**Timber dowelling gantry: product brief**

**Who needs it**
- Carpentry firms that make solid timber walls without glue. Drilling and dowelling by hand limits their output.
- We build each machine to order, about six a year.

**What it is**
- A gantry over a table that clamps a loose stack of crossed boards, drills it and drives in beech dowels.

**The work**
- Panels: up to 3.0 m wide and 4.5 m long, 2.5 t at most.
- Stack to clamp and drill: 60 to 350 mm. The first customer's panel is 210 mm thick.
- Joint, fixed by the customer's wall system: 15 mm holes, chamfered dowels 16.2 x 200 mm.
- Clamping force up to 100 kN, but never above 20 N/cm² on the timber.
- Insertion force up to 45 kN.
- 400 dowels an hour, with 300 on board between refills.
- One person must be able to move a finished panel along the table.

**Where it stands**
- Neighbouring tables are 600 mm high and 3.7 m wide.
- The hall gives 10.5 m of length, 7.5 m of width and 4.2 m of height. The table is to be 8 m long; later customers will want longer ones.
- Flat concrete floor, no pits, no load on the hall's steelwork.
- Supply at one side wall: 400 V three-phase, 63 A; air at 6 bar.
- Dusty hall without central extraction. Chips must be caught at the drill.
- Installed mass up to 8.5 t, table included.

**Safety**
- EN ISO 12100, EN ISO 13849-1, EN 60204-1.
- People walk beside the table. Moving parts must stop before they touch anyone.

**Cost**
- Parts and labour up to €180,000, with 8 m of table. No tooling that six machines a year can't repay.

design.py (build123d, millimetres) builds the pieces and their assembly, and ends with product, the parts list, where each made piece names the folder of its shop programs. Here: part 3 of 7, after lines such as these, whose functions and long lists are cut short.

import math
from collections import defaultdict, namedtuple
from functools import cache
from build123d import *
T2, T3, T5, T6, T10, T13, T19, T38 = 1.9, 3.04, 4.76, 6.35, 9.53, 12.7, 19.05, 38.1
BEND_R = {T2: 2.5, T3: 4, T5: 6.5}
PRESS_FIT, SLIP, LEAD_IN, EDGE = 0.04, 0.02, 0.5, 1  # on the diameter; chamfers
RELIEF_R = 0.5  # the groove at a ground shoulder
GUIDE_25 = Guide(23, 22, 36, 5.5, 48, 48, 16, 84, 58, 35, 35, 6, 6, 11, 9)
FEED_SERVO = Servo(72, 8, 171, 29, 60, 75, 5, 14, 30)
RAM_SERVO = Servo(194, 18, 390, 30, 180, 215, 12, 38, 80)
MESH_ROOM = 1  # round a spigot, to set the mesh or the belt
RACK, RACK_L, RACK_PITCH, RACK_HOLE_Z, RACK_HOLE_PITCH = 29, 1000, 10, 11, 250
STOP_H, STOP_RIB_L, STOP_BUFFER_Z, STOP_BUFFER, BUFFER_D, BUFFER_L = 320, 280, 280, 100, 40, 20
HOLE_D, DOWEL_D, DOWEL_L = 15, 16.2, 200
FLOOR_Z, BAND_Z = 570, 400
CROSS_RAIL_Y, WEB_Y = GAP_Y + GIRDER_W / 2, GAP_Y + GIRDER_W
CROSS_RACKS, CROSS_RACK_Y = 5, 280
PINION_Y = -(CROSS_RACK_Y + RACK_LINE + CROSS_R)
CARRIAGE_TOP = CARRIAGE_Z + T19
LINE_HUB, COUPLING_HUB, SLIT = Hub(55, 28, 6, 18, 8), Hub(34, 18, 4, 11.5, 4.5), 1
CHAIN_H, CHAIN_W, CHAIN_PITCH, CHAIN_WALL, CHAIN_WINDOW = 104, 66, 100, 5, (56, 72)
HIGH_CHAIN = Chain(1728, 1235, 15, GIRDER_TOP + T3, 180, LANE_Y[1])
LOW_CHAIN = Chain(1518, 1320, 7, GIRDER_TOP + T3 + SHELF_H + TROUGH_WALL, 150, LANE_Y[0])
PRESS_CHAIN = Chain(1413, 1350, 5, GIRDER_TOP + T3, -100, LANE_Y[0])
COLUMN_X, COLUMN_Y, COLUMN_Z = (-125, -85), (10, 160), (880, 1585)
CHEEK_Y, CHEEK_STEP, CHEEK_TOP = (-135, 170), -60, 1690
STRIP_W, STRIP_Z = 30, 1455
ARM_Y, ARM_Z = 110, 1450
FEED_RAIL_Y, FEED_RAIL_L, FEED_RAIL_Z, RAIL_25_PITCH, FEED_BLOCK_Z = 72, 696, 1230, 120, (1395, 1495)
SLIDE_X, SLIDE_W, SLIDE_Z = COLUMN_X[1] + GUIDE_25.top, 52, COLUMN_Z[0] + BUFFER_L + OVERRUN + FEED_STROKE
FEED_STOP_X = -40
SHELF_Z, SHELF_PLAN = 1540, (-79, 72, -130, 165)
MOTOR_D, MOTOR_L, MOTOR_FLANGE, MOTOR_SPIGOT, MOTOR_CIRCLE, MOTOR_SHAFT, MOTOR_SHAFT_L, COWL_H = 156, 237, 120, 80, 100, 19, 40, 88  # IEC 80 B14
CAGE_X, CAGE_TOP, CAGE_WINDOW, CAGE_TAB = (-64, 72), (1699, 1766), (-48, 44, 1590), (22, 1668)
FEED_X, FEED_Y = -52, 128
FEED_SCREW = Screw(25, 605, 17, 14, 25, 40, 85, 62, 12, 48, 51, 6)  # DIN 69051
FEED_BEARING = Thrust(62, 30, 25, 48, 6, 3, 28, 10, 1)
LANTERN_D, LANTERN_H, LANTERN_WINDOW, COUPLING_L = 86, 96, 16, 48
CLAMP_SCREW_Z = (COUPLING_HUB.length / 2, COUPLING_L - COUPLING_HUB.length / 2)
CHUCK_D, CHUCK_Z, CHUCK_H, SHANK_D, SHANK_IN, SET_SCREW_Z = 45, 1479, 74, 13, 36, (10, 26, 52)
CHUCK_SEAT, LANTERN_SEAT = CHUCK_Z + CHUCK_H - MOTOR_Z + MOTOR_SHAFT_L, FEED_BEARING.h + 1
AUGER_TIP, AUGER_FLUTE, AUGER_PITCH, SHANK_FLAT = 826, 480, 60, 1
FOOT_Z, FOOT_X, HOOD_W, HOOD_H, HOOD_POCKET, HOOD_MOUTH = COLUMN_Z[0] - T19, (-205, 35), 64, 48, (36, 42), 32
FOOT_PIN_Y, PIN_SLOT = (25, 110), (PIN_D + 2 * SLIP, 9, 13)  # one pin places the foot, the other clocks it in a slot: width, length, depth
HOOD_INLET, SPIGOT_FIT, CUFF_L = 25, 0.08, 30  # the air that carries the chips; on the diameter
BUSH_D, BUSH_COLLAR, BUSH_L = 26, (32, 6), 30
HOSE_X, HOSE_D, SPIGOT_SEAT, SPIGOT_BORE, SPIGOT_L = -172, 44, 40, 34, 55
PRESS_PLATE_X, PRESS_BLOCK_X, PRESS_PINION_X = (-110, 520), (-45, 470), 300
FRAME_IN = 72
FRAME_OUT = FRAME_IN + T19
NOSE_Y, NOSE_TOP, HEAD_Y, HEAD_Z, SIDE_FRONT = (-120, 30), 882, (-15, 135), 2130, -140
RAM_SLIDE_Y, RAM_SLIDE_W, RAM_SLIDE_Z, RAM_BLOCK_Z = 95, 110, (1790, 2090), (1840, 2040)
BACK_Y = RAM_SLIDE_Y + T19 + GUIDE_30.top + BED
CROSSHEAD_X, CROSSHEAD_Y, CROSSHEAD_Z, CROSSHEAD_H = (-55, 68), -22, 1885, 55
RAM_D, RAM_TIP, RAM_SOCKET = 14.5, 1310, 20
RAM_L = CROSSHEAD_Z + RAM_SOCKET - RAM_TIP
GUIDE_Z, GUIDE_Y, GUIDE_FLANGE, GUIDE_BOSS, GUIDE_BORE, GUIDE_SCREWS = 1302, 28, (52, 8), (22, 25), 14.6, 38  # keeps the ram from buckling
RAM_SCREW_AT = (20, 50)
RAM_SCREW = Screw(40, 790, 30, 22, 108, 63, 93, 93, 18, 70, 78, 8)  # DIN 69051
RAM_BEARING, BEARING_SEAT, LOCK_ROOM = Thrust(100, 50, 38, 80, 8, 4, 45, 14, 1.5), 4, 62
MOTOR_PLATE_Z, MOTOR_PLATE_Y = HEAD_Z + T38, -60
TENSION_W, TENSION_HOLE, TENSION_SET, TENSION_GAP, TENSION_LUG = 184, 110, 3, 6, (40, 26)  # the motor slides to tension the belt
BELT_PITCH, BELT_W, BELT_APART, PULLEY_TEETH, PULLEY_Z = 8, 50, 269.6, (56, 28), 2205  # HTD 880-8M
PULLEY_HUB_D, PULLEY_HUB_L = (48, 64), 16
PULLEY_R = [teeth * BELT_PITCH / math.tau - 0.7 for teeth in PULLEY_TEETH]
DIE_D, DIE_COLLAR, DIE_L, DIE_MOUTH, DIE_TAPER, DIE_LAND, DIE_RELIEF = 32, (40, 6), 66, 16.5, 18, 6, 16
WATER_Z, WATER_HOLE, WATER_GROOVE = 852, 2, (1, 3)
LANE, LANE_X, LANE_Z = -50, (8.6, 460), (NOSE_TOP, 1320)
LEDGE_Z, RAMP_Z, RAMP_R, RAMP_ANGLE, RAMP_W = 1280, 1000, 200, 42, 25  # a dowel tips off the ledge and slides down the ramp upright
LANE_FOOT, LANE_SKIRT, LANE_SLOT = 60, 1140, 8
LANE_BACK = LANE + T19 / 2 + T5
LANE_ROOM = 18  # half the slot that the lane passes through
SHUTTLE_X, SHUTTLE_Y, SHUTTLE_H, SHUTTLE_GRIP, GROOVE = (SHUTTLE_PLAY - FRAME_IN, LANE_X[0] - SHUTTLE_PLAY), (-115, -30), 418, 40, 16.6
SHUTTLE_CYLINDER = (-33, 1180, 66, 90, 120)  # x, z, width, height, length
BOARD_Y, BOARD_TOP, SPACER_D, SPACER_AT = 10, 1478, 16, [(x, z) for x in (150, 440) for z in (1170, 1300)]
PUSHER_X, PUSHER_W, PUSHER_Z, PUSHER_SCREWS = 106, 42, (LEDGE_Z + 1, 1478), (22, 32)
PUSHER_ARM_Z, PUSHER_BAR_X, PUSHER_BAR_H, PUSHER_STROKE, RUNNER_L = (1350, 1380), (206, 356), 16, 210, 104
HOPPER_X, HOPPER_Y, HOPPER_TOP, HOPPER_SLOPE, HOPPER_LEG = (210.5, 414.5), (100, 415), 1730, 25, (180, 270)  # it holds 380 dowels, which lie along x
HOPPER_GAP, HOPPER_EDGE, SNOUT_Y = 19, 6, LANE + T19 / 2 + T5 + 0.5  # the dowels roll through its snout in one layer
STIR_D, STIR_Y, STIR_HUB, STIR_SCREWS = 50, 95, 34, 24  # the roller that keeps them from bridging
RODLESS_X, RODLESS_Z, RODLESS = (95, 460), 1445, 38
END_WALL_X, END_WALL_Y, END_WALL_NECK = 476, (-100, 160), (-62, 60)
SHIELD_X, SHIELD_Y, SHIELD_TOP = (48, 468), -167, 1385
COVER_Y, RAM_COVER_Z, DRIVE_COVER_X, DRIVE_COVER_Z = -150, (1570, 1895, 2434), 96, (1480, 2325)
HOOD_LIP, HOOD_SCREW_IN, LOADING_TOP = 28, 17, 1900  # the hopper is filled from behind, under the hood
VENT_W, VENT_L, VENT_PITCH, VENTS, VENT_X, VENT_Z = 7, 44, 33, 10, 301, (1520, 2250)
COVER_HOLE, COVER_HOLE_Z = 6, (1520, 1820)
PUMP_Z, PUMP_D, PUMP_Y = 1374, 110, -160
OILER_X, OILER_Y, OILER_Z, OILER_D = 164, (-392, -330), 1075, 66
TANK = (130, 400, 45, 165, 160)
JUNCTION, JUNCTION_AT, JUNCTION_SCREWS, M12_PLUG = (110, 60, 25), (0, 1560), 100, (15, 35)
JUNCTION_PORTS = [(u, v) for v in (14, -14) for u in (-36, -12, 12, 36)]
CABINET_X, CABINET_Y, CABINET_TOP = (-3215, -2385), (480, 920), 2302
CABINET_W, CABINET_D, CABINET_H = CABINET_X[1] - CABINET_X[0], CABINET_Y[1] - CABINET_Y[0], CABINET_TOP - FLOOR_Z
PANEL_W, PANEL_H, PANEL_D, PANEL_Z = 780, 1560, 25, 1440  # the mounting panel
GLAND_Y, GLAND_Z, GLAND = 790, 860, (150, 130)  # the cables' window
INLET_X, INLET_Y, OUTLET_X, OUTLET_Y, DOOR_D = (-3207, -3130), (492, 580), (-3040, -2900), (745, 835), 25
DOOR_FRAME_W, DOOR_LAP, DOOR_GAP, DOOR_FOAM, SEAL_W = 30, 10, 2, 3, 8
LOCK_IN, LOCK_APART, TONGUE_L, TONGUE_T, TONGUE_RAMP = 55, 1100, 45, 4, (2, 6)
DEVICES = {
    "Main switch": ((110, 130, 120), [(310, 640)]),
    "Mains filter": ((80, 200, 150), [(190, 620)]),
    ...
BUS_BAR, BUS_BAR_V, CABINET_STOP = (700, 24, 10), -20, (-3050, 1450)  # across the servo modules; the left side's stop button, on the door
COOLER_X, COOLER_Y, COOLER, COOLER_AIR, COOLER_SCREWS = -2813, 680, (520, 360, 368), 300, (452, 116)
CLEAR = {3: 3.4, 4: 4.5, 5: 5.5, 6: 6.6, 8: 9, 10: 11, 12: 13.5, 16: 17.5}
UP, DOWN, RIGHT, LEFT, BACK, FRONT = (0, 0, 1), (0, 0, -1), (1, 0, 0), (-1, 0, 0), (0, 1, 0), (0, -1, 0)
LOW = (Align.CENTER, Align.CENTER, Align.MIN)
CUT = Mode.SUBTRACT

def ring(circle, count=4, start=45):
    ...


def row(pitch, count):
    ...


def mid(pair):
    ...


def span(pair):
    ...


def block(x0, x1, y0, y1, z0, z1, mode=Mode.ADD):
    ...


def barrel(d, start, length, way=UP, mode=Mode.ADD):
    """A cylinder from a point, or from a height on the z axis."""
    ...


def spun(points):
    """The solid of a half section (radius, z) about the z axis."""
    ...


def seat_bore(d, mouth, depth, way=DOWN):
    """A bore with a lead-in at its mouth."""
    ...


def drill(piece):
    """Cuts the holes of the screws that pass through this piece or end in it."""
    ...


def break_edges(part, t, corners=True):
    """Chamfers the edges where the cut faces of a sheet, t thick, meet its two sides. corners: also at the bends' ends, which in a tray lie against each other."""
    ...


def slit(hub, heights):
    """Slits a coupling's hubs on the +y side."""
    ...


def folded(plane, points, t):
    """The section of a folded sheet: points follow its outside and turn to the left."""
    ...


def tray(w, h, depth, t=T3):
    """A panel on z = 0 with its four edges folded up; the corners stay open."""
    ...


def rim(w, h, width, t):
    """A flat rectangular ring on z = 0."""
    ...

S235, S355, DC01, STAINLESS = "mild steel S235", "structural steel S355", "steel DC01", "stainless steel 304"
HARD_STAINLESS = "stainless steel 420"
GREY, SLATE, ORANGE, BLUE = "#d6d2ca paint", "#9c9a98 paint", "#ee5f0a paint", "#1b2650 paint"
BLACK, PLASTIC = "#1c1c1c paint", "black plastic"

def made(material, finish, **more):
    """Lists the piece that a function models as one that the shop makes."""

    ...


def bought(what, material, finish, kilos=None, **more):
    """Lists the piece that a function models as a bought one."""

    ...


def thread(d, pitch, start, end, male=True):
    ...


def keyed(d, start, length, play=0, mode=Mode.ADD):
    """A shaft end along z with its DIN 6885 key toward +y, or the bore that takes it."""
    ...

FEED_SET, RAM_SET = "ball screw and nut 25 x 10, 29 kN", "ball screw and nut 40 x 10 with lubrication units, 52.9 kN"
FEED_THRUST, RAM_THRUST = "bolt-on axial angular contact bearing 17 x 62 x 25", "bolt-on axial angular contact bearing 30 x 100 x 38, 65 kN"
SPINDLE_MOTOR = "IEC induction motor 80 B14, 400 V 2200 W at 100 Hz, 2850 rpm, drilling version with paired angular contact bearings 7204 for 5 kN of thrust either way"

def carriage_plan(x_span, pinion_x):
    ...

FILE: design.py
@made(S235, ORANGE)
def make_chain_guide():
    with BuildPart() as part:
        block(0, STRIP_W, -T5, 0, 0, CHEEK_TOP - STRIP_Z)
    return part.part


def chain_window(size, x, t, z0):
    block(x, x + t, size.lane - CHAIN_WINDOW[0] / 2, size.lane + CHAIN_WINDOW[0] / 2, size.z - z0 - CHAIN_WINDOW[1] / 2, size.z - z0 + CHAIN_WINDOW[1] / 2, CUT)


ARM_EDGE = CHAIN_W / 2 + 3


@made(S235, ORANGE)
def make_high_arm():
    low, top, end = HIGH_CHAIN.z - CHAIN_H / 2 - 4 - ARM_Z, HIGH_CHAIN.z + CHAIN_H / 2 + 4 - ARM_Z, HIGH_CHAIN.lane + ARM_EDGE
    with BuildPart() as part:
        with BuildSketch(Plane.YZ):
            Polygon((ARM_Y, 0), (CHEEK_Y[1], 0), (WEB_Y, low), (end, low), (end, top), (WEB_Y - 40, top), (ARM_Y, 125), align=None)
        extrude(amount=T10)
        chain_window(HIGH_CHAIN, 0, T10, ARM_Z)
        break_edges(part, T10)
        drill("High arm")
    return part.part


@made(S235, ORANGE)
def make_low_arm():
    with BuildPart() as part:
        block(0, T10, ARM_Y, LOW_CHAIN.lane + ARM_EDGE, 0, LOW_CHAIN.z + CHAIN_H / 2 + 4 - ARM_Z)
        chain_window(LOW_CHAIN, 0, T10, ARM_Z)
        drill("Low arm")
    return part.part


@made("aluminium 6061-T6", "#8f8a84 aluminium")
def make_column():
    with BuildPart() as part:
        Box(span(COLUMN_X), span(COLUMN_Y), span(COLUMN_Z), align=LOW)
        drill("Column")
    return part.part


@made(S355, ORANGE)
def make_motor_shelf():
    with BuildPart() as part:
        block(*SHELF_PLAN, 0, T19)
        block(SHELF_PLAN[0], COLUMN_X[1] + GUIDE_25.h + 3, FEED_RAIL_Y - 15, FEED_RAIL_Y + 15, 0, T19, CUT)  # room for the rail
        seat_bore(MOTOR_SPIGOT + SLIP, (0, 0, T19), T19)
        seat_bore(FEED_SCREW.nut + SLIP, (FEED_X, FEED_Y, T19), T19)
        drill("Motor shelf")
    return part.part


@made(S355, ORANGE)
def make_feed_slide():
    with BuildPart() as part:
        block(0, T13, -SLIDE_W / 2, SLIDE_W / 2, 0, SHELF_Z - SLIDE_Z)
        drill("Feed slide")
    return part.part


@made(S355, ORANGE)
def make_shelf_gusset():
    with BuildPart() as part:
        with BuildSketch(Plane.XZ):
            Polygon((0, 0), (0, -140), (10, -140), (90, -10), (90, 0), align=None)
        extrude(amount=T10 / 2, both=True)
    return part.part


@made(S235, ORANGE)
def make_motor_cage():
    (left, right), (x0, x1, sill) = CAGE_X, CAGE_WINDOW
    outline = [(left, SHELF_Z), (right, SHELF_Z), (right, CAGE_TOP[1]), (x1, CAGE_TOP[1]), (x1, CAGE_TOP[0]), (CAGE_TAB[0], CAGE_TOP[0]), (CAGE_TAB[0], CAGE_TAB[1]), (x1, CAGE_TAB[1]), (x1, sill), (x0, sill), (x0, CAGE_TOP[0]), (left, CAGE_TOP[0])]
    with BuildPart() as part:
        with BuildSketch(Plane.XZ) as plan:
            Polygon(*[(x, z - SHELF_Z) for x, z in outline], align=None)
            fillet(plan.vertices().filter_by(lambda v: v.Y > 1), 4)
        extrude(amount=T6)
        drill("Motor cage")
    return part.part


@bought("grease distributor, four outlets, with a nipple for the grease gun", "steel", "zinc steel", 0.3)
def make_grease_distributor():
    with BuildPart() as part:
        block(CAGE_X[0], CAGE_WINDOW[1], -3, 0, 0, 32)
        block(CAGE_WINDOW[0] + 4, CAGE_TAB[0] + 2, -20, 0, 8, 32)
        for x in row(16, 4):
            barrel(11, (x - 10, -11, 8), 34, DOWN)
        barrel(6, (CAGE_WINDOW[0] + 4, -11, 24), 10, LEFT)  # nipple
        drill("Grease distributor")
    return part.part


@bought(SPINDLE_MOTOR, "aluminium", "aluminium", 9)
def make_spindle_motor():
    """The flange lies on z = 0, the shaft points to +z, the terminal box faces +y."""
    with BuildPart() as part:
        barrel(MOTOR_FLANGE, 0, 30, DOWN)
        barrel(MOTOR_SPIGOT, 0, 3)
        with BuildSketch(Plane.XY.offset(-26)):
            Circle(MOTOR_D * 0.43)
            with PolarLocations(MOTOR_D * 0.44, 28):
                Rectangle(MOTOR_D * 0.09, 3)
        extrude(amount=26 + COWL_H - MOTOR_L)
        block(-37, 37, 60, 116, -128, -44)
        barrel(MOTOR_SHAFT + 0.2, 3, MOTOR_L, DOWN, CUT)
        barrel(71, -39.9, 80.2, DOWN, CUT)
        drill("Spindle motor")
    return part.part


@bought(SPINDLE_MOTOR, "steel", "chrome", 0.3)
def make_spindle_cowl():
    with BuildPart() as part:
        barrel(MOTOR_D, -MOTOR_L, COWL_H)
        fillet(part.edges().group_by(Axis.Z)[0], 22)
        barrel(MOTOR_D - 16, 14 - MOTOR_L, COWL_H, mode=CUT)
        with BuildSketch(Plane.XY.offset(-MOTOR_L)):
            with PolarLocations(34, 12):
                SlotOverall(34, 7)
        extrude(amount=14, mode=CUT)  # air grille
    return part.part


@bought(SPINDLE_MOTOR, "steel", "steel", 2.4)
def make_spindle_rotor():
    with BuildPart() as part:
        barrel(MOTOR_SHAFT, 30 - MOTOR_L, MOTOR_L - 30 + MOTOR_SHAFT_L)
        barrel(70, -40, 80, DOWN)
        with Locations((0, 0, 45 - MOTOR_L)):
            with PolarLocations(0, 3):
                Box(120, 3, 30)  # fan
    return part.part


@made("steel C45", "blackened steel")
def make_chuck():
    with BuildPart() as part:
        Cylinder(CHUCK_D / 2, CHUCK_H, align=LOW)
        chamfer(part.edges().filter_by(GeomType.CIRCLE), EDGE)
        seat_bore(SHANK_D + SLIP, (0, 0, 0), CHUCK_H, UP)
        seat_bore(MOTOR_SHAFT + SLIP, (0, 0, CHUCK_H), CHUCK_SEAT)
        drill("Chuck")
    return part.part


@bought("single-spiral wood auger 15 x 690, shank 13 with a flat", "tool steel", "bright steel")
def make_auger():
    """Its point lies at the origin."""
    with BuildSketch() as flute:
        Circle(HOLE_D / 2)
        with Locations((HOLE_D / 2 + 2.5, 0)):
            Circle(HOLE_D / 2, mode=CUT)
    with BuildPart() as part:
        with Locations(*[(0, 0, 8 + z) for z in range(0, AUGER_FLUTE, AUGER_PITCH)]):
            add(Solid.extrude_linear_with_rotation(flute.face(), (0, 0, 0), (0, 0, AUGER_PITCH), 360))
        add(spun([(0, 0), (2, 7), (2, 8), (0, 8)]))  # centring point
        barrel(SHANK_D, AUGER_FLUTE + 8, CHUCK_Z + SHANK_IN - AUGER_TIP - AUGER_FLUTE - 8)
        block(-SHANK_D, SHANK_D, -SHANK_D, SHANK_FLAT - SHANK_D / 2, CHUCK_Z - AUGER_TIP + 4, CHUCK_Z - AUGER_TIP + SHANK_IN - 4, CUT)  # for the set screws
    return part.part


def ball_screw(size, bearing, key=False):
    """The shoulder that meets the bearing lies on z = 0, the ball thread below it."""
    neck = bearing.h + bearing.lock_h + 3
    with BuildPart() as part:
        barrel(size.d, 0, size.length, DOWN)
        chamfer(part.edges().group_by(Axis.Z)[0], 1.5)
        barrel(size.journal, 0, neck)
        barrel(size.end, neck, size.end_l)
        if key:
            keyed(size.end, neck + size.end_l - 52, 50)
    return part.part


def screw_thread(size, bearing):
    return [thread(size.journal, bearing.pitch, (0, 0, bearing.h + bearing.lock_h + 3), (0, 0, bearing.h - 1))]


def ball_nut(piece, size):
    """The flange's seat lies on z = 0, the body below it, the flats face y."""
    with BuildPart() as part:
        barrel(size.flange, 0, size.flange_t)
        block(-size.flange, size.flange, -size.flat / 2, size.flat / 2, 0, size.flange_t, Mode.INTERSECT)
        barrel(size.nut, 0, size.nut_l - size.flange_t, DOWN)
        chamfer(part.edges().group_by(Axis.Z)[0], 0.8)
        barrel(size.d + 0.1, size.flange_t, size.nut_l, DOWN, CUT)
        drill(piece)
    return part.part


def outer_ring(piece, bearing):
    with BuildPart() as part:
        barrel(bearing.d, 0, bearing.h)
        barrel(bearing.ring + 0.1, 0, bearing.h, mode=CUT)
        barrel(bearing.ring + 4.1, 5.95, bearing.h - 11.9, mode=CUT)
        drill(piece)
    return part.part


def inner_ring(bearing, bore):
    with BuildPart() as part:
        barrel(bearing.ring, 0, bearing.h)
        barrel(bearing.ring + 4, 6, bearing.h - 12)  # the two rows of balls
        barrel(bore, 0, bearing.h, mode=CUT)
    return part.part


def lock_nut(bearing, bore):
    with BuildPart() as part:
        barrel(bearing.lock, 0, bearing.lock_h)
        barrel(bore, 0, bearing.lock_h, mode=CUT)
        with PolarLocations(bearing.lock / 2, 4):
            Box(4, 4, bearing.lock_h, align=LOW, mode=CUT)
    return part.part


@bought(FEED_SET, "bearing steel", "bright steel", threads=screw_thread(FEED_SCREW, FEED_BEARING))
def make_feed_screw():
    return ball_screw(FEED_SCREW, FEED_BEARING)


@bought(FEED_SET, "bearing steel", "grey steel")
def make_feed_nut():
    return ball_nut("Feed nut", FEED_SCREW)


@bought(FEED_THRUST, "bearing steel", "ground steel")
def make_feed_bearing_outer():
    return outer_ring("Feed bearing outer", FEED_BEARING)


@bought(FEED_THRUST, "bearing steel", "ground steel")
def make_feed_bearing_inner():
    return inner_ring(FEED_BEARING, FEED_SCREW.journal)


@bought("precision lock nut M17 x 1", "steel", "blackened steel", threads=[thread(FEED_SCREW.journal, FEED_BEARING.pitch, (0, 0, 0), (0, 0, FEED_BEARING.lock_h), False)])
def make_feed_lock_nut():
    return lock_nut(FEED_BEARING, FEED_SCREW.journal)


@bought("clamping jaw coupling 34 x 48, bores 14, 12 N m", "aluminium", "aluminium")
def make_coupling():
    with BuildPart() as part:
        barrel(COUPLING_HUB.d, 0, COUPLING_L)
        barrel(FEED_SERVO.shaft, 0, COUPLING_L, mode=CUT)
        slit(COUPLING_HUB, CLAMP_SCREW_Z)
        drill("Coupling")
    return part.part


@made(S355, BLACK)
def make_screw_plate():
    """Its origin lies on the feed screw."""
    with BuildPart() as part:
        block(COLUMN_X[0] - FEED_X, LANTERN_D / 2 + 2, -LANTERN_D / 2 - 2, LANTERN_D / 2 + 2, 0, T19)
        fillet(part.edges().filter_by(Axis.Z), 6)
        Hole(FEED_BEARING.ring / 2 + 1)
        drill("Screw plate")
    return part.part


@made("aluminium 6061-T6", "#1c1c1c anodised aluminium")
def make_lantern():
    with BuildPart() as part:
        barrel(LANTERN_D, 0, LANTERN_H)
        chamfer(part.edges().filter_by(GeomType.CIRCLE), EDGE)
        seat_bore(FEED_SERVO.spigot + SLIP, (0, 0, LANTERN_H), LANTERN_H)
        seat_bore(FEED_BEARING.d + SLIP, (0, 0, 0), LANTERN_SEAT, UP)
        drill("Lantern")
    return part.part


@made(S355, ORANGE)
def make_drill_foot():
    y, (slot_w, slot_l, slot_depth) = HOOD_W / 2, PIN_SLOT
    with BuildPart() as part:
        block(*FOOT_X, -y, y, 0, T19)
        block(COLUMN_X[0] - 5, FEED_STOP_X + BUFFER_D / 2, 0, COLUMN_Y[1], 0, T19)
        seat_bore(BUSH_D, (0, 0, T19), T19)
        seat_bore(SPIGOT_SEAT, (HOSE_X, 0, T19), T19)
        with BuildSketch(Plane.XY.offset(T19)):
            with Locations((mid(COLUMN_X), FOOT_PIN_Y[1])):
                SlotOverall(slot_l, slot_w, rotation=90)
        extrude(amount=-slot_depth, mode=CUT)
        drill("Drill foot")
    return part.part


BUSH_SECTION = [(HOLE_D / 2 + 0.05, BUSH_COLLAR[1] - BUSH_L), ((BUSH_D + PRESS_FIT) / 2 - LEAD_IN, BUSH_COLLAR[1] - BUSH_L), ((BUSH_D + PRESS_FIT) / 2, BUSH_COLLAR[1] - BUSH_L + LEAD_IN), ((BUSH_D + PRESS_FIT) / 2, 0), (BUSH_COLLAR[0] / 2, 0), (BUSH_COLLAR[0] / 2, BUSH_COLLAR[1]), (HOLE_D / 2 + 0.05, BUSH_COLLAR[1])]

SPIGOT_SECTION = [(SPIGOT_BORE / 2, -T19 + 1), ((SPIGOT_SEAT + SPIGOT_FIT) / 2 - LEAD_IN, -T19 + 1), ((SPIGOT_SEAT + SPIGOT_FIT) / 2, -T19 + 1 + LEAD_IN), ((SPIGOT_SEAT + SPIGOT_FIT) / 2, 0), (HOSE_D / 2, 0), (HOSE_D / 2, SPIGOT_L - T19), (SPIGOT_BORE / 2, SPIGOT_L - T19)]


@made("tool steel O1", "ground steel")
def make_auger_bush():
    with BuildPart() as part:
        with BuildSketch(Plane.XZ):
            Polygon(*BUSH_SECTION, align=None)
            with Locations(((BUSH_D + PRESS_FIT) / 2, -RELIEF_R)):
                Circle(RELIEF_R, mode=CUT)
        revolve(axis=Axis.Z)
    return part.part


@made("aluminium 6061-T6", "aluminium")
def make_hose_spigot():
    with BuildPart() as part:
        with BuildSketch(Plane.XZ):
            Polygon(*SPIGOT_SECTION, align=None)
        revolve(axis=Axis.Z)
    return part.part


@bought("screw-on hose cuff with worm-drive clip, from a hose of 44 outside to a 44 spigot", "TPU", "#c9a878 plastic", 0.06)
def make_hose_cuff():
    """The clip holds its lower half on the spigot; the hose's helix screws into the upper half."""
    with BuildPart() as part:
        barrel(HOSE_D + 6, 0, 2 * CUFF_L)
        barrel(HOSE_D + 8, 8, 12)  # the clip's band
        block(-12, 12, -HOSE_D / 2 - 13, -HOSE_D / 2, 8, 20)  # and its worm
        barrel(HOSE_D, 0, 2 * CUFF_L, mode=CUT)
    return part.part


@made("acetal (POM)", PLASTIC)
def make_chip_hood():
    """It stands 3 over the clamped work: it shuts the chips in, and strips a loose board off the auger."""
    with BuildPart() as part:
        block(*FOOT_X, -HOOD_W / 2, HOOD_W / 2, -HOOD_H, 0)
        with BuildSketch():
            SlotCenterPoint((HOSE_X / 2, 0), (0, 0), HOOD_POCKET[0])
        extrude(amount=-HOOD_POCKET[1], mode=CUT)
        barrel(HOOD_MOUTH, 0, HOOD_H, DOWN, CUT)
        drill("Chip hood")
    return part.part


# ---------------------------------------------------------------- press head

COLLAR_ROOM = DIE_COLLAR[0] + 0.5
SLOT_Y, SPACER_L = (LANE - LANE_ROOM, LANE + LANE_ROOM), BOARD_Y - LANE_BACK


def hopper_z(y, over=0):
    """The height of the hopper's sloping floor, or of a line that lies so far over it."""
    slope = math.radians(HOPPER_SLOPE)
    return LEDGE_Z + 2 + (y - SNOUT_Y) * math.tan(slope) + over / math.cos(slope)


STIR_Z = hopper_z(STIR_Y, HOPPER_GAP + STIR_D / 2)


@made(S355, GREY)
def make_press_carriage():
    with BuildPart() as part:
        carriage_plan(PRESS_PLATE_X, PRESS_PINION_X)
        fillet(part.edges().filter_by(Axis.Z).filter_by(GeomType.LINE).filter_by(lambda e: abs(e.center().Y - PINION_Y) > 1), 10)
        block(-FRAME_OUT - 0.3, FRAME_OUT + 0.3, NOSE_Y[0] - 0.3, NOSE_Y[1] + 0.3, 0, T19, CUT)
        block(0, LANE_X[1] + 2, *SLOT_Y, 0, T19, CUT)
        break_edges(part, T19)
        drill("Press carriage")
    return part.part


def frame_side(piece, slot):
    """It stands on the carriage at z = 0, and its tongue reaches down to the nose."""
    with BuildPart() as part:
        block(0, T19, SIDE_FRONT, BACK_Y, 0, HEAD_Z - CARRIAGE_TOP)
        block(0, T19, *NOSE_Y, NOSE_TOP - CARRIAGE_TOP, 0)
        if slot:
            block(0, T19, *SLOT_Y, NOSE_TOP - CARRIAGE_TOP, LANE_Z[1] + 2 - CARRIAGE_TOP, CUT)
        break_edges(part, T19)
        drill(piece)
    return part.part


@made(S355, GREY)
def make_left_side():
    return frame_side("Left side", False)


@made(S355, GREY)
def make_right_side():
    return frame_side("Right side", True)


@made(S355, "#3c3a38 paint")
def make_frame_back():
    with BuildPart() as part:
        block(-FRAME_OUT, FRAME_OUT, 0, T19, 0, HEAD_Z - CARRIAGE_TOP)
        break_edges(part, T19)
        drill("Frame back")
    return part.part


@made(S355, GREY)
def make_magazine_board():
    with BuildPart() as part:
        block(FRAME_OUT, END_WALL_X - T13, 0, T10, 0, BOARD_TOP - CARRIAGE_TOP)
        block(HOPPER_X[0] - T5 - 3, HOPPER_X[1] + T5 + 3, 0, T10, hopper_z(BOARD_Y, -HOPPER_GAP) - CARRIAGE_TOP, hopper_z(BOARD_Y + T10, 2 * HOPPER_GAP) - CARRIAGE_TOP, CUT)  # for the hopper's snout
        break_edges(part, T10)
        drill("Magazine board")
    return part.part


@made(S355, GREY)
def make_end_wall():
    (front, back), (horn, neck) = END_WALL_Y, END_WALL_NECK
    low, top, end = PRESS_CHAIN.z - CHAIN_H / 2 - 4, PRESS_CHAIN.z + CHAIN_H / 2 + 4, PRESS_CHAIN.lane + CHAIN_WINDOW[0] / 2 + T13
    outline = [(front, CARRIAGE_TOP), (back, CARRIAGE_TOP), (back, low), (end, low), (end, top), (neck, top), (neck, MOTOR_PLATE_Z), (horn, MOTOR_PLATE_Z), (horn, DRIVE_COVER_Z[1] - 8), (front, DRIVE_COVER_Z[1] - 8)]
    with BuildPart() as part:
        with BuildSketch(Plane.YZ):
            Polygon(*[(y, z - CARRIAGE_TOP) for y, z in outline], align=None)
        extrude(amount=T13)
        chain_window(PRESS_CHAIN, 0, T13, CARRIAGE_TOP)
        block(0, T13, LANE - T19 / 2, LANE + T19 / 2, PUSHER_Z[0] - 3 - CARRIAGE_TOP, PUSHER_Z[0] + PUSHER_BAR_H + 3 - CARRIAGE_TOP, CUT)  # for the pusher's tail
        break_edges(part, T13)
        drill("End wall")
    return part.part


@made(S235, GREY)
def make_magazine_shield():
    with BuildPart() as part:
        block(*SHIELD_X, -T6, 0, 0, SHIELD_TOP - CARRIAGE_TOP)
        fillet(part.edges().filter_by(Axis.Y).group_by(Axis.Z)[-1], 25)
        break_edges(part, T6)
    return part.part


@made(STAINLESS, "stainless steel")
def make_nose():
    with BuildPart() as part:
        block(-FRAME_OUT, FRAME_OUT, *NOSE_Y, -T38, 0)
        barrel(COLLAR_ROOM, 0, DIE_COLLAR[1], DOWN, CUT)
        seat_bore(DIE_D, (0, 0, -DIE_COLLAR[1]), T38 - DIE_COLLAR[1])
        drill("Nose")
    return part.part


DIE_R, DIE_STEP = (DIE_D + PRESS_FIT) / 2, -DIE_COLLAR[1]
DIE_OUTSIDE = [(DIE_R - LEAD_IN, -DIE_L), (DIE_R, LEAD_IN - DIE_L), (DIE_R, DIE_STEP), (DIE_COLLAR[0] / 2, DIE_STEP), (DIE_COLLAR[0] / 2, 0)]
DIE_INSIDE = [(DIE_MOUTH / 2 + 1, 0), (DIE_MOUTH / 2, -2), (HOLE_D / 2, -2 - DIE_TAPER), (HOLE_D / 2, -2 - DIE_TAPER - DIE_LAND), (DIE_RELIEF / 2, -3 - DIE_TAPER - DIE_LAND), (DIE_RELIEF / 2, -DIE_L)]


@made(HARD_STAINLESS, "ground steel")
def make_die():
    """Taper and land squeeze the dowel; in the wider bore below them, water runs all round it."""
    with BuildPart() as part:
        with BuildSketch(Plane.XZ):
            Polygon(*DIE_OUTSIDE, *DIE_INSIDE, align=None)
            with Locations((DIE_R, DIE_STEP - RELIEF_R)):
                Circle(RELIEF_R, mode=CUT)
            with Locations((DIE_R, WATER_Z - NOSE_TOP)):
                Rectangle(2 * WATER_GROOVE[0], WATER_GROOVE[1], mode=CUT)  # feeds the cross hole, however the die is turned
        revolve(axis=Axis.Z)
        drill("Die")
    return part.part


@bought("push-in fitting M5 for 4 mm water tube", "brass", "brass", threads=[thread(5, 0.8, (0, 0, 0), (0, 0, -5))])
def make_water_fitting():
    with BuildPart() as part:
        with BuildSketch():
            RegularPolygon(5, 6, major_radius=False)
        extrude(amount=14)
        barrel(5, 0, 5, DOWN)
        barrel(WATER_HOLE, 14, 19, DOWN, CUT)
    return part.part


@made(S355, "blackened steel")
def make_head_block():
    with BuildPart() as part:
        block(-FRAME_OUT, FRAME_OUT, *HEAD_Y, 0, T38)
        barrel(LOCK_ROOM, (*RAM_SCREW_AT, 0), T38, mode=CUT)
        seat_bore(RAM_BEARING.d, (*RAM_SCREW_AT, 0), BEARING_SEAT, UP)
        drill("Head block")
    return part.part


RAM_MOTOR_AT, RAM_BOLTS = (RAM_SCREW_AT[0] + BELT_APART, RAM_SCREW_AT[1]), RAM_SERVO.circle / math.sqrt(2)


@made(S355, GREY)
def make_motor_plate():
    with BuildPart() as part:
        block(-FRAME_OUT, END_WALL_X, MOTOR_PLATE_Y, BACK_Y + T19, 0, T19)
        barrel(LOCK_ROOM, (*RAM_SCREW_AT, 0), T19, mode=CUT)
        with BuildSketch():
            with Locations(RAM_MOTOR_AT):
                SlotCenterToCenter(2 * TENSION_SET, RAM_SERVO.spigot + MESH_ROOM)
                with GridLocations(0, RAM_BOLTS, 1, 2):
                    SlotCenterToCenter(RAM_BOLTS + 2 * TENSION_SET, CLEAR[RAM_SERVO.screw])
        extrude(amount=T19, mode=CUT)
        drill("Motor plate")
    return part.part


@made(S355, "blackened steel")
def make_tension_plate():
    """The ram's motor is screwed to it through the slots of the motor plate."""
    with BuildPart() as part:
        with BuildSketch():
            RectangleRounded(TENSION_W, TENSION_W, 8)
            Circle(TENSION_HOLE / 2, mode=CUT)
            Rectangle(30, TENSION_W, align=(Align.CENTER, Align.MIN), mode=CUT)  # way to the pulley's set screw
        extrude(amount=T19)
        drill("Tension plate")
    return part.part


@made(S355, GREY)
def make_tension_lug():
    w, h = TENSION_LUG
    with BuildPart() as part:
        block(0, T13, -w / 2, w / 2, 0, h)
        drill("Tension lug")
    return part.part


@made(S355, "blackened steel")
def make_ram_slide():
    with BuildPart() as part:
        block(-RAM_SLIDE_W / 2 - 5, CROSSHEAD_X[1], 0, T19, 0, span(RAM_SLIDE_Z))
        drill("Ram slide")
    return part.part


@made("alloy steel 42CrMo4", "blackened steel")
def make_crosshead():
    """Quenched and tempered bar: the ram's end bears on it with 345 MPa at 45 kN."""
    with BuildPart() as part:
        block(*CROSSHEAD_X, CROSSHEAD_Y, RAM_SLIDE_Y, 0, CROSSHEAD_H)
        seat_bore(RAM_SCREW.nut + SLIP, (*RAM_SCREW_AT, CROSSHEAD_H), CROSSHEAD_H)
        seat_bore(RAM_D + SLIP, (0, 0, 0), RAM_SOCKET, UP)
        drill("Crosshead")
    return part.part


@made(S355, GREY)
def make_guide_shelf():
    with BuildPart() as part:
        Box(2 * FRAME_IN, 2 * GUIDE_Y, T13, align=LOW)
        Hole(RAM_D / 2 + 2.75)
        drill("Guide shelf")
    return part.part


GUIDE_SECTION = [(GUIDE_BOSS[0] / 2 - LEAD_IN, GUIDE_BOSS[1]), (GUIDE_BOSS[0] / 2, GUIDE_BOSS[1] - LEAD_IN), (GUIDE_BOSS[0] / 2, GUIDE_FLANGE[1]), (GUIDE_FLANGE[0] / 2, GUIDE_FLANGE[1]), (GUIDE_FLANGE[0] / 2, 0)]


@made("phosphor bronze", "bronze")
def make_ram_guide():
    """Its screw holes are wide, so that it is set on the lowered ram."""
    r, high = GUIDE_BORE / 2, GUIDE_BOSS[1]
    with BuildPart() as part:
        with BuildSketch(Plane.XZ):
            Polygon(*GUIDE_SECTION, (r + LEAD_IN, 0), (r, LEAD_IN), (r, high - LEAD_IN), (r + LEAD_IN, high), align=None)
        revolve(axis=Axis.Z)
        drill("Ram guide")
    return part.part


@made(HARD_STAINLESS, "ground steel")
def make_ram():
    """With its one screw undone, it drops out through guide and die."""
    with BuildPart() as part:
        barrel(RAM_D, 0, RAM_L)
        drill("Ram")
    return part.part


@bought(RAM_SET, "bearing steel", "#8a7660 steel", threads=screw_thread(RAM_SCREW, RAM_BEARING))
def make_ram_screw():
    return ball_screw(RAM_SCREW, RAM_BEARING, key=True)


@bought(RAM_SET, "bearing steel", "grey steel")
def make_ram_nut():
    return ball_nut("Ram nut", RAM_SCREW)


@bought(RAM_THRUST, "bearing steel", "ground steel")
def make_ram_bearing_outer():
    return outer_ring("Ram bearing outer", RAM_BEARING)


@bought(RAM_THRUST, "bearing steel", "ground steel")
def make_ram_bearing_inner():
    return inner_ring(RAM_BEARING, RAM_SCREW.journal)


@bought("precision lock nut M30 x 1.5, for a tubular slot-nut socket", "steel", "blackened steel", threads=[thread(RAM_SCREW.journal, RAM_BEARING.pitch, (0, 0, 0), (0, 0, RAM_BEARING.lock_h), False)])
def make_ram_lock_nut():
    return lock_nut(RAM_BEARING, RAM_SCREW.journal)


def pulley(k, bore):
    with BuildPart() as part:
        with BuildSketch():
            Circle(PULLEY_R[k])
            with PolarLocations(PULLEY_R[k] - 0.7, PULLEY_TEETH[k]):
                Circle(2.6, mode=CUT)
        extrude(amount=BELT_W + 6)
        for z in (0, BELT_W + 4)[: k + 1]:
            barrel(2 * PULLEY_R[k] + 10, z, 2)  # flanges: the motor's pulley has both
        barrel(PULLEY_HUB_D[k], 0, PULLEY_HUB_L, DOWN)
        keyed(bore, -PULLEY_HUB_L, PULLEY_HUB_L + BELT_W + 6, 0.02, CUT)
        drill(("Screw pulley", "Motor pulley")[k])
    return part.part


@bought("timing pulley HTD 8M, 56 teeth, 50 wide, keyed bore 22", "steel", "blackened steel")
def make_screw_pulley():
    return pulley(0, RAM_SCREW.end)


@bought("timing pulley HTD 8M, 28 teeth, 50 wide, keyed bore 38", "steel", "blackened steel")
def make_motor_pulley():
    return pulley(1, RAM_SERVO.shaft)


def belt_loop(grow):
    big, small = (r + grow for r in PULLEY_R)
    lean = math.degrees(math.asin((big - small) / BELT_APART))
    with BuildSketch(mode=Mode.PRIVATE) as loop:
        with BuildLine():
            a = CenterArc((0, 0), big, 90 - lean, 180 + 2 * lean)
            b = CenterArc((BELT_APART, 0), small, lean - 90, 180 - 2 * lean)
            Line(a @ 1, b @ 0)
            Line(b @ 1, a @ 0)
        make_face()
    return loop.sketch


@bought("timing belt HTD 880-8M-50, 110 teeth", "rubber CR", "black rubber")
def make_belt():
    with BuildPart() as part:
        extrude(belt_loop(2.6), amount=BELT_W)
        extrude(belt_loop(0.02), amount=BELT_W, mode=CUT)
    return part.part


def ramp_point(z, over=0):
    """The point (x, z) on the ramp's straight, or so far over it."""
    lean = math.radians(RAMP_ANGLE)
    x0, z0 = LANE_X[0] + RAMP_R - (RAMP_R + over) * math.cos(lean), RAMP_Z + (RAMP_R + over) * math.sin(lean)
    return x0 + (z - z0) * math.tan(lean), z - LANE_Z[0]


def lane_wall():
    (left, right), foot, skirt = LANE_X, LANE_X[0] + LANE_FOOT, LANE_SKIRT - LANE_Z[0]
    with BuildSketch(Plane.XZ, mode=Mode.PRIVATE) as outline:
        Polygon((left, 0), (foot, 0), (foot, RAMP_Z - LANE_Z[0]), (foot + 2 * LANE_FOOT, skirt), (right, skirt), (right, span(LANE_Z)), (left, span(LANE_Z)), align=None)
    return outline.sketch


@made(STAINLESS, "stainless steel")
def make_lane_front():
    """A screwdriver reaches a broken dowel through the slots, and lifts it out at the open top."""
    level = LEDGE_Z + DOWEL_D / 2 - LANE_Z[0]
    with BuildPart() as part:
        extrude(lane_wall(), amount=T5, dir=BACK)
        with BuildSketch(Plane.XZ):
            SlotCenterPoint(ramp_point(LEDGE_Z - 70, DOWEL_D / 2), ramp_point(LEDGE_Z - 10, DOWEL_D / 2), LANE_SLOT)
            SlotCenterPoint((mid(HOPPER_X), level), (HOPPER_X[1] - 20, level), LANE_SLOT)
        extrude(amount=-T5, mode=CUT)
    return part.part


@made(STAINLESS, "stainless steel")
def make_lane_back():
    with BuildPart() as part:
        extrude(lane_wall(), amount=T5, dir=BACK)
        block(HOPPER_X[0] - 1, HOPPER_X[1] + 1, 0, T5, LEDGE_Z - LANE_Z[0], hopper_z(SNOUT_Y, HOPPER_GAP) - LANE_Z[0], CUT)  # the dowels roll in here
        drill("Lane back")
    return part.part


@made(STAINLESS, "stainless steel")
def make_lane_floor():
    """Ledge and ramp; its upright foot holds the dowel in the shuttle's groove."""
    (left, right), bend, ledge = LANE_X, RAMP_Z - LANE_Z[0], LEDGE_Z - LANE_Z[0]
    with BuildPart() as part:
        with BuildSketch(Plane.XZ):
            with BuildLine():
                face, back = (CenterArc((left + RAMP_R, bend), r, 180, -RAMP_ANGLE) for r in (RAMP_R, RAMP_R - RAMP_W))
                Polyline(face @ 1, ramp_point(LEDGE_Z), (right, ledge), (right, ledge - RAMP_W), ramp_point(LEDGE_Z - RAMP_W, -RAMP_W), back @ 1)
                Polyline(back @ 0, (left + RAMP_W, 0), (left, 0), face @ 0)
            make_face()
        extrude(amount=T19, dir=BACK)
    return part.part


@made(S235, GREY)
def make_hopper_side():
    (front, back), (toe, heel), foot = HOPPER_Y, HOPPER_LEG, CARRIAGE_TOP + T10
    low, high = (lambda y: (y, hopper_z(y, -T3 - HOPPER_EDGE))), (lambda y: (y, hopper_z(y, HOPPER_GAP + T3 + HOPPER_EDGE)))
    front, back, cheek, brow = front - HOPPER_EDGE, back + T3 + HOPPER_EDGE, STIR_Y - STIR_D / 2 - HOPPER_EDGE, STIR_Z + STIR_D / 2
    outline = [low(SNOUT_Y), low(toe), (toe, foot), (heel, foot), low(heel), low(back), (back, HOPPER_TOP), (front, HOPPER_TOP), (front, brow), (cheek, brow), high(cheek), high(SNOUT_Y)]
    with BuildPart() as part:
        with BuildSketch(Plane.YZ):
            Polygon(*[(y, z - foot) for y, z in outline], align=None)
        extrude(amount=T5)
        break_edges(part, T5)
        drill("Hopper side")
    return part.part


@made(DC01, GREY)
def make_hopper_floor():
    """The slope and the back wall."""
    tip, back = SNOUT_Y + 2, HOPPER_Y[1] + T3
    with BuildPart() as part:
        extrude(folded(Plane.YZ, [(y, z - LEDGE_Z) for y, z in ((tip, hopper_z(tip, -T3)), (back, hopper_z(back, -T3)), (back, HOPPER_TOP))], T3), amount=span(HOPPER_X))
        break_edges(part, T3)
    return part.part


@made(DC01, GREY)
def make_hopper_roof():
    with BuildPart() as part:
        block(0, span(HOPPER_X), 0, STIR_Y - SNOUT_Y - 10, 0, T3)
    return part.part


@made(DC01, GREY)
def make_hopper_front():
    with BuildPart() as part:
        block(0, span(HOPPER_X), 0, T3, STIR_Z + STIR_D / 2 + 3 - HOPPER_TOP, 0)
        break_edges(part, T3)
    return part.part


@made(S235, GREY)
def make_hopper_foot():
    with BuildPart() as part:
        block(HOPPER_X[0] - T5, HOPPER_X[1] + T5, *HOPPER_LEG, 0, T10)
        drill("Hopper foot")
    return part.part


STIRRER = "motorised roller 50 x 200 with gear motor 24 V 20 W, 2 N m, 60 rpm, rubber-lagged"


@bought(STIRRER, "steel", "steel", 0.7)
def make_stirrer_motor():
    with BuildPart() as part:
        barrel(STIR_HUB, 0, span(HOPPER_X))
        barrel(STIR_HUB + 8, 20, span(HOPPER_X) - 40)
        drill("Stirrer motor")
    return part.part


@bought(STIRRER, "steel", "black rubber", 0.5)
def make_stirrer_roller():
    """Its underside runs uphill, and rolls back all dowels but the lowest layer."""
    with BuildPart() as part:
        barrel(STIR_D, 2, span(HOPPER_X) - 4)
        barrel(STIR_HUB + 0.1, 0, span(HOPPER_X), mode=CUT)
        barrel(STIR_HUB + 8.1, 19.95, span(HOPPER_X) - 39.9, mode=CUT)
    return part.part


@made(STAINLESS, "stainless steel")
def make_chamber_wall():
    with BuildPart() as part:
        block(0, T13, 0, NOSE_Y[1] - 5 - LANE_BACK, 0, SHUTTLE_H)
    return part.part


@made("aluminium 6061-T6", "aluminium")
def make_spacer():
    with BuildPart() as part:
        barrel(SPACER_D, 0, SPACER_L)
        chamfer(part.edges().filter_by(GeomType.CIRCLE), LEAD_IN)
        drill("Spacer")
    return part.part


@made("acetal (POM)", "white plastic")
def make_shuttle():
    with BuildPart() as part:
        block(*SHUTTLE_X, *(y - LANE for y in SHUTTLE_Y), 0, SHUTTLE_H)
        with BuildSketch():
            SlotCenterPoint((GROOVE, 0), (0, 0), GROOVE)
        extrude(amount=SHUTTLE_H, mode=CUT)
        drill("Shuttle")
    return part.part


SHUTTLE_AIR = "guided air cylinder 25 x 50, magnetic piston and reed switch, 295 N out and 225 N in at 6 bar"
PUSHER_AIR = "rodless air cylinder 16 x 210 with roller guide for 45 N m, magnetic piston and reed switch, 50 N at 2.5 bar"
YOKE_T, GUIDE_RODS = 12, 60


@bought(SHUTTLE_AIR, "aluminium", "aluminium", 1.2)
def make_shuttle_cylinder():
    _, _, w, h, length = SHUTTLE_CYLINDER
    with BuildPart() as part:
        block(-w / 2, w / 2, -length, 0, -h / 2, h / 2)
        for z in row(GUIDE_RODS / 2, 3):
            barrel(12.1, (0, -length, z), length - 2, BACK, CUT)
        drill("Shuttle cylinder")
    return part.part


@bought(SHUTTLE_AIR, "steel", "steel", 0.5)
def make_shuttle_rods():
    _, _, w, h, length = SHUTTLE_CYLINDER
    with BuildPart() as part:
        block(2 - w / 2, w / 2 - 2, 0, YOKE_T, 2 - h / 2, h / 2 - 2)
        for z in row(GUIDE_RODS / 2, 3):
            barrel(12, (0, 0, z), length + 10, BACK)
        drill("Shuttle rods")
    return part.part


@bought(PUSHER_AIR, "aluminium", "aluminium", 1.3)
def make_pusher_cylinder():
    with BuildPart() as part:
        block(*RODLESS_X, -RODLESS, 0, -RODLESS / 2 - 10, RODLESS / 2 + 10)
        for z in (-RODLESS / 2, RODLESS / 2 - 6):
            block(RODLESS_X[0] + 12, RODLESS_X[1] - 12, -RODLESS, 6 - RODLESS, z, z + 6, CUT)  # guide grooves
        drill("Pusher cylinder")
    return part.part


@bought(PUSHER_AIR, "aluminium", "#55524e aluminium", 0.3)
def make_pusher_carriage():
    with BuildPart() as part:
        block(0, RUNNER_L, LANE + T13 / 2 - BOARD_Y, -RODLESS - 0.1, -RODLESS / 2 - 6, RODLESS / 2 + 6)
        for z in (0.1 - RODLESS / 2, RODLESS / 2 - 5.9):
            block(0, RUNNER_L, -RODLESS - 1, 5.9 - RODLESS, z, z + 5.8)
        drill("Pusher carriage")
    return part.part


@made("aluminium 6061-T6", ORANGE)
def make_pusher():
    """Its bar shoves one dowel off the ledge, and shuts the lane to the next until it is back."""
    (nose, tail), (low, high) = (x - PUSHER_X for x in PUSHER_BAR_X), (z - PUSHER_Z[0] for z in PUSHER_ARM_Z)
    post, top = nose + PUSHER_W, span(PUSHER_Z)
    with BuildPart() as part:
        with BuildSketch(Plane.XZ):
            Polygon((nose, 0), (tail, 0), (tail, PUSHER_BAR_H), (post, PUSHER_BAR_H), (post, high), (PUSHER_W, high), (PUSHER_W, top), (0, top), (0, low), (nose, low), align=None)
        extrude(amount=T13 / 2, both=True)
        fillet(part.edges().filter_by(Axis.Y), 4)
        drill("Pusher")
    return part.part


@bought("bundle of 19 chamfered beech dowels 16.2 x 200", "beech", "beech", prop=True)
def make_dowel_bundle():
    pitch = DOWEL_D - 0.2
    with BuildPart() as part:
        with Locations((0, 0), *ring(2 * pitch, 6, 0), *ring(4 * pitch, 6, 0), *ring(2 * math.sqrt(3) * pitch, 6, 30)):
            add(spun([(0, 0), (DOWEL_D / 2 - 1.5, 0), (DOWEL_D / 2, 1.5), (DOWEL_D / 2, DOWEL_L - 1.5), (DOWEL_D / 2 - 1.5, DOWEL_L), (0, DOWEL_L)]))
    return part.part


@bought("spray pump with 3 bar relief valve and IEC 56 induction motor 400 V 90 W", "aluminium", "aluminium", 4.5)
def make_spray_pump():
    """The foot lies on x = 0, the cowl's grille at y = 0."""
    axis = PUMP_D / 2 + 1
    with BuildPart() as part:
        barrel(PUMP_D, (axis, 0, 0), 60, BACK)
        fillet(part.edges().group_by(Axis.Y)[0], 14)
        with BuildSketch(Plane.XZ):
            with Locations((axis, 0)):
                for radius, count in ((9, 5), (20, 10), (32, 16)):
                    with PolarLocations(radius, count):
                        Circle(3.6)
        extrude(amount=-12, mode=CUT)
        barrel(PUMP_D - 10, (axis, 60, 0), 120, BACK)
        barrel(66, (axis, 180, 0), 60, BACK)
        block(0, 10, 66, 176, -68, 68)
        drill("Spray pump")
    return part.part


@bought("rack lubricator with felt pad and cartridge, on its bracket", "PA6", "white plastic", 0.3)
def make_rack_oiler():
    """Its bracket lies on the carriage, on z = 0."""
    axis = OILER_Z - CARRIAGE_TOP
    with BuildPart() as part:
        barrel(OILER_D, (0, OILER_Y[0], axis), span(OILER_Y), BACK)
        fillet(part.edges().group_by(Axis.Y)[0], 10)
        block(-20, 20, mid(OILER_Y) - 10, 40 - WEB_Y, 0, 4)
        block(-20, 20, mid(OILER_Y) - 10, mid(OILER_Y) + 10, axis, 0)
        block(-12, 12, OILER_Y[1], -CROSS_RACK_Y - RACK - 0.5, axis - 28, axis - 8)  # felt pad
        barrel(14, (-OILER_D / 2 - 10, mid(OILER_Y), axis - 26), 56)  # filler
        barrel(10, (0, mid(OILER_Y), axis), OILER_D / 2 + 10, LEFT)
        drill("Rack oiler")
    return part.part


@bought("water tank 5 l with level switch", "HDPE", "white plastic", 1.2)
def make_water_tank():
    x0, x1, y0, y1, high = TANK
    with BuildPart() as part:
        Box(x1 - x0, y1 - y0, high, align=LOW)
        fillet(part.edges().filter_by(Axis.Z), 20)
        Box(x1 - x0 + 50, 40, 6, align=LOW)
        barrel(50, (35 - (x1 - x0) / 2, 0, high), 20)  # filler, beside the hopper
        drill("Water tank")
    return part.part


@bought("valve terminal, two 5/2 solenoid valves 24 V 2 W and a pressure regulator", "aluminium", SLATE, 0.6)
def make_valve_terminal():
    with BuildPart() as part:
        Box(110, 70, 16, align=LOW)
        with GridLocations(20, 0, 3, 1):
            Box(18, 66, 48, align=LOW)
        drill("Valve terminal")
    return part.part


@bought("2/2 solenoid water valve 24 V 2 W, normally closed, on its foot", "brass", "brass", 0.2)
def make_water_valve():
    with BuildPart() as part:
        Box(60, 30, 4, align=LOW)
        Box(30, 30, 40, align=LOW)
        drill("Water valve")
    return part.part


@bought("sensor and actuator box IP67, 24 V 4 A, eight M12 sockets with their keyed plugs, and a trunk gland", "PBT-GF30", "#4a4e52 plastic", 0.3)
def make_junction_box():
    with BuildPart() as part:
        Box(*JUNCTION, align=LOW)
        fillet(part.edges().filter_by(Axis.Z), 5)
        for u, v in JUNCTION_PORTS:
            barrel(M12_PLUG[0], (u, v, JUNCTION[2]), M12_PLUG[1])
        drill("Junction box")
    return part.part


COVER_OUT, COVER_BACK, DRIVE_COVER_Y = FRAME_OUT + T2, BACK_Y + T19, COVER_Y + 2
HOOD_GAP = T2 + BEND_R[T2]  # a hood's top stops short of the bends of its cover


def ram_cover(piece, high):
    with BuildPart() as part:
        extrude(folded(Plane.XY, [(-COVER_OUT, COVER_BACK), (-COVER_OUT, COVER_Y), (COVER_OUT, COVER_Y), (COVER_OUT, END_WALL_NECK[0])], T2), amount=high)
        break_edges(part, T2)
        drill(piece)
    return part.part


@made(DC01, GREY)
def make_lower_ram_cover():
    return ram_cover("Lower ram cover", RAM_COVER_Z[1] - RAM_COVER_Z[0] - 3)


@made(DC01, GREY)
def make_upper_ram_cover():
    return ram_cover("Upper ram cover", RAM_COVER_Z[2] - RAM_COVER_Z[1])


@made(DC01, GREY)
def make_ram_hood():
    """The top lies on z = 0; one flange closes the back, one the side above the drive cover."""
    back = COVER_BACK + T2
    with BuildPart() as part:
        extrude(folded(Plane.YZ.offset(-FRAME_OUT), [(back, HEAD_Z - RAM_COVER_Z[2]), (back, 0), (COVER_Y + HOOD_GAP, 0)], T2), amount=FRAME_OUT + COVER_OUT - HOOD_GAP)
        extrude(folded(Plane.XZ.offset(HOOD_GAP - back), [(COVER_OUT, DRIVE_COVER_Z[1] - RAM_COVER_Z[2]), (COVER_OUT, 0), (0, 0)], T2), amount=back - HOOD_GAP - END_WALL_NECK[0] - 1)
        break_edges(part, T2)
    return part.part


@made(DC01, GREY)
def make_drive_cover():
    right = END_WALL_X + T2
    with BuildPart() as part:
        extrude(folded(Plane.XY, [(DRIVE_COVER_X, DRIVE_COVER_Y), (right, DRIVE_COVER_Y), (right, COVER_BACK)], T2), amount=span(DRIVE_COVER_Z))
        with BuildSketch(Plane.XZ):
            with Locations(*[(VENT_X, z - DRIVE_COVER_Z[0]) for z in VENT_Z]):
                with GridLocations(VENT_PITCH, 0, VENTS, 1):
                    SlotOverall(VENT_L, VENT_W, rotation=90)
            with Locations(*[(DRIVE_COVER_X + HOOD_SCREW_IN, z - DRIVE_COVER_Z[0]) for z in COVER_HOLE_Z]):
                Circle(COVER_HOLE / 2)
        extrude(amount=-COVER_Y, mode=CUT)
        break_edges(part, T2)
        drill("Drive cover")
    return part.part


@made(DC01, GREY)
def make_drive_hood():
    """The top lies on z = 0; the back hangs from it, and a lip lies behind the cover's front."""
    back, front = COVER_BACK + T2, DRIVE_COVER_Y + T2
    with BuildPart() as part:
        extrude(folded(Plane.YZ.offset(DRIVE_COVER_X), [(back, LOADING_TOP - DRIVE_COVER_Z[1]), (back, 0), (front, 0), (front, -HOOD_LIP)], T2), amount=END_WALL_X - BEND_R[T2] - DRIVE_COVER_X)
        break_edges(part, T2)
        drill("Drive hood")
    return part.part


# ---------------------------------------------------------------- left platform: cabinet, extractor and mast


@made(DC01, "#aeadad paint")
def make_cabinet_shell():
    """Floor, front and roof; it stands on z = 0 with its front at y = 0."""
    with BuildPart() as part:
        extrude(folded(Plane.YZ, [(CABINET_D, CABINET_H), (0, CABINET_H), (0, 0), (CABINET_D, 0)], T3), amount=CABINET_W / 2 - T3, both=True)
        for x in row(COOLER_AIR, 2):
            barrel(140, (COOLER_X - mid(CABINET_X) + x, COOLER_Y - CABINET_Y[0], CABINET_H), T3, DOWN, CUT)  # the cooler's air
        block(*(x - mid(CABINET_X) for x in INLET_X), *(y - CABINET_Y[0] for y in INLET_Y), CABINET_H - T3, CABINET_H, CUT)
        block(*(x - mid(CABINET_X) for x in OUTLET_X), *(y - CABINET_Y[0] for y in OUTLET_Y), 0, T3, CUT)
        break_edges(part, T3)
        drill("Cabinet shell")
    return part.part


def cabinet_side(piece, window):
    with BuildPart() as part:
        block(0, T3, 0, CABINET_D, 0, CABINET_H)
        if window:
            with BuildSketch(Plane.YZ):
                with Locations((GLAND_Y - CABINET_Y[0], GLAND_Z - FLOOR_Z)):
                    RectangleRounded(*GLAND, 15)
            extrude(amount=T3, mode=CUT)
        break_edges(part, T3)
        drill(piece)
    return part.part


@made(DC01, "#c4c3c3 paint")
def make_cabinet_outer_side():
    return cabinet_side("Cabinet outer side", False)


@made(DC01, "#c4c3c3 paint")
def make_cabinet_inner_side():
    return cabinet_side("Cabinet inner side", True)


@made(DC01, "#c4c3c3 paint")
def make_cabinet_door():
    """The notches at its corners are welded shut"""
    with BuildPart() as part:
        tray(CABINET_W, CABINET_H - 2 * DOOR_LAP, DOOR_D)
        break_edges(part, T3, corners=False)
        drill("Cabinet door")
    return part.part


@made(DC01, "#c4c3c3 paint")
def make_door_frame():
    return rim(CABINET_W, CABINET_H, DOOR_FRAME_W, T3)


@bought("self-adhesive foam seal 8 x 3", "foam", "black rubber")
def make_door_seal():
    return rim(CABINET_W, CABINET_H - 2 * DOOR_LAP, SEAL_W, DOOR_FOAM)


LOCK, LOCK_D = "quarter-turn cabinet lock for a double-bit key, with detents and a tongue of 45", DOOR_D + DOOR_GAP - T3


@bought(LOCK, "zinc", "zinc steel")
def make_lock_case():
    """It lies on the door's inner face, at z = 0."""
    with BuildPart() as part:
        Box(26, 56, LOCK_D, align=LOW)
        barrel(10.1, 0, LOCK_D, mode=CUT)
        barrel(16.1, 7.95, 6.1, mode=CUT)
        drill("Lock case")
    return part.part


@bought(LOCK, "steel", "zinc steel")
def make_lock_tongue():
    """Ramps on its sides and tip draw the door on to the seal."""
    rise, run = TONGUE_RAMP
    with BuildPart() as part:
        with BuildSketch(Plane.XY.offset(LOCK_D + T3 + rise)) as plan:
            SlotCenterPoint((TONGUE_L / 2 - 6, 0), (0, 0), 24)
        extrude(amount=TONGUE_T - rise)
        extrude(plan.sketch, amount=-rise, taper=math.degrees(math.atan(run / rise)))
        barrel(10, 0, LOCK_D + T3)
        barrel(16, 8, 6)
    return part.part


DOOR_FACE = CABINET_Y[1] + T3 + DOOR_GAP + DOOR_D
SWITCH_SHAFT = DOOR_FACE - 10 - CABINET_Y[0] - T3 - PANEL_D - DEVICES["Main switch"][0][2]  # from the switch's face into the door's handle


@bought("padlockable door handle with a coupling for the main switch's shaft", "PA6-GF30", "#c81e14 plastic", 0.2)
def make_switch_handle():
    with BuildPart() as part:
        Box(66, 66, 8, align=LOW)
        barrel(44, 8, 12)
        block(-7, 7, -32, 32, 20, 42)
        barrel(22, 0, 16, DOWN)
        barrel(14, -6, 11, DOWN, CUT)  # takes the switch's shaft as the door shuts
        drill("Switch handle")
    return part.part


@made(DC01, "#c4c3c3 paint")
def make_mounting_panel():
    with BuildPart() as part:
        tray(PANEL_W, PANEL_H, PANEL_D)
        drill("Mounting panel")
    return part.part

def device(piece):
    """A cabinet unit on its two lugs, with a row of terminals along the lower edge of its face."""
    w, h, depth = DEVICES[piece][0]
    with BuildPart() as part:
        Box(w, h, depth, align=LOW)
        chamfer(part.edges().group_by(Axis.Z)[-1], 2)
        Box(min(w, 40), h + 40, 3, align=LOW)
        block(4 - w / 2, w / 2 - 4, 6 - h / 2, 26 - h / 2, depth, depth + 14)
        if piece == "Main switch":
            barrel(8, depth, SWITCH_SHAFT)
        drill(piece)
    return part.part


@bought("servo drive module 400 V 12 A, 36 A peak, with fan, brake output and safe torque off", "aluminium", "#b0b4b8 paint", 2.6)
def make_servo_drive():
    return device("Servo drive")


@bought("servo drive module 400 V 25 A, 60 A peak, with fan, brake output and safe torque off", "aluminium", "#b0b4b8 paint", 4.5)
def make_ram_drive():
    return device("Ram drive")


@bought("DC bus power supply module 400 V 63 A, with heat sink, fan and brake resistor", "aluminium", "#b0b4b8 paint", 8)
def make_bus_supply():
    return device("Bus supply")


@bought("frequency inverter 400 V 2200 W, with heat sink, fan and safe torque off", "ABS", "#3a3f45 plastic", 1.8)
def make_inverter():
    return device("Inverter")


@bought("mains filter 400 V 63 A", "steel", "zinc steel", 3)
def make_mains_filter():
    return device("Mains filter")


@bought("main switch with fuses and a shaft to the door, three poles, 400 V 63 A", "PA6-GF30 V0", "#d8d8d0 plastic", 1.2)
def make_main_switch():
    return device("Main switch")


@bought("four circuit breakers, three poles, 400 V 6 A to 16 A, on a rail", "PA6-GF30 V0", "#d8d8d0 plastic", 1.4)
def make_circuit_breakers():
    return device("Circuit breakers")


@bought("motor starter 400 V: breaker, overload relay and contactor with a 24 V coil", "PA6-GF30 V0", "#5a6066 plastic", 0.7)
def make_motor_starter():
    return device("Motor starter")


@bought("contactor 400 V 63 A, coil 24 V", "PA6-GF30 V0", "#5a6066 plastic", 1)
def make_contactor():
    return device("Contactor")


@bought("power supply 400 V to 24 V 40 A", "aluminium", "aluminium", 2)
def make_control_supply():
    return device("Control supply")


@bought("industrial PC 24 V 60 W, NC controller with real-time Ethernet", "aluminium", "#3a3f45 paint", 2)
def make_control_computer():
    return device("Control computer")


@bought("safety controller and fieldbus terminals 24 V", "PC", "#e8c820 plastic", 1.2)
def make_safety_controller():
    return device("Safety controller")


@bought("DC fuse holder 700 V, two circuits of two poles, 63 A and 40 A", "PA6-GF30 V0", "#d8d8d0 plastic", 0.8)
def make_bus_fuses():
    return device("Bus fuses")


@bought("electronic circuit breaker 24 V 40 A, eight channels of 2 A to 10 A", "PC V0", "#d8d8d0 plastic", 0.3)
def make_branch_fuses():
    return device("Branch fuses")


@bought("shrouded DC bus bar 700 V 100 A, two poles, for nine servo modules", "copper", "#3a3f45 plastic", 0.7)
def make_bus_bar():
    with BuildPart() as part:
        Box(*BUS_BAR, align=LOW)
        drill("Bus bar")
    return part.part


@bought("protective earth terminal bar 63 A", "brass", "brass", 0.3)
def make_earth_bar():
    return device("Earth bar")


@bought("earth stud lug, ring terminal M5 with toothed washer", "copper", "zinc steel")
def make_earth_lug():
    with BuildPart() as part:
        barrel(12, 0, 2)
        block(-4, 4, 0, 10, 0, 2)
        block(-4, 4, 10, 22, 0, 8)
        drill("Earth lug")
    return part.part
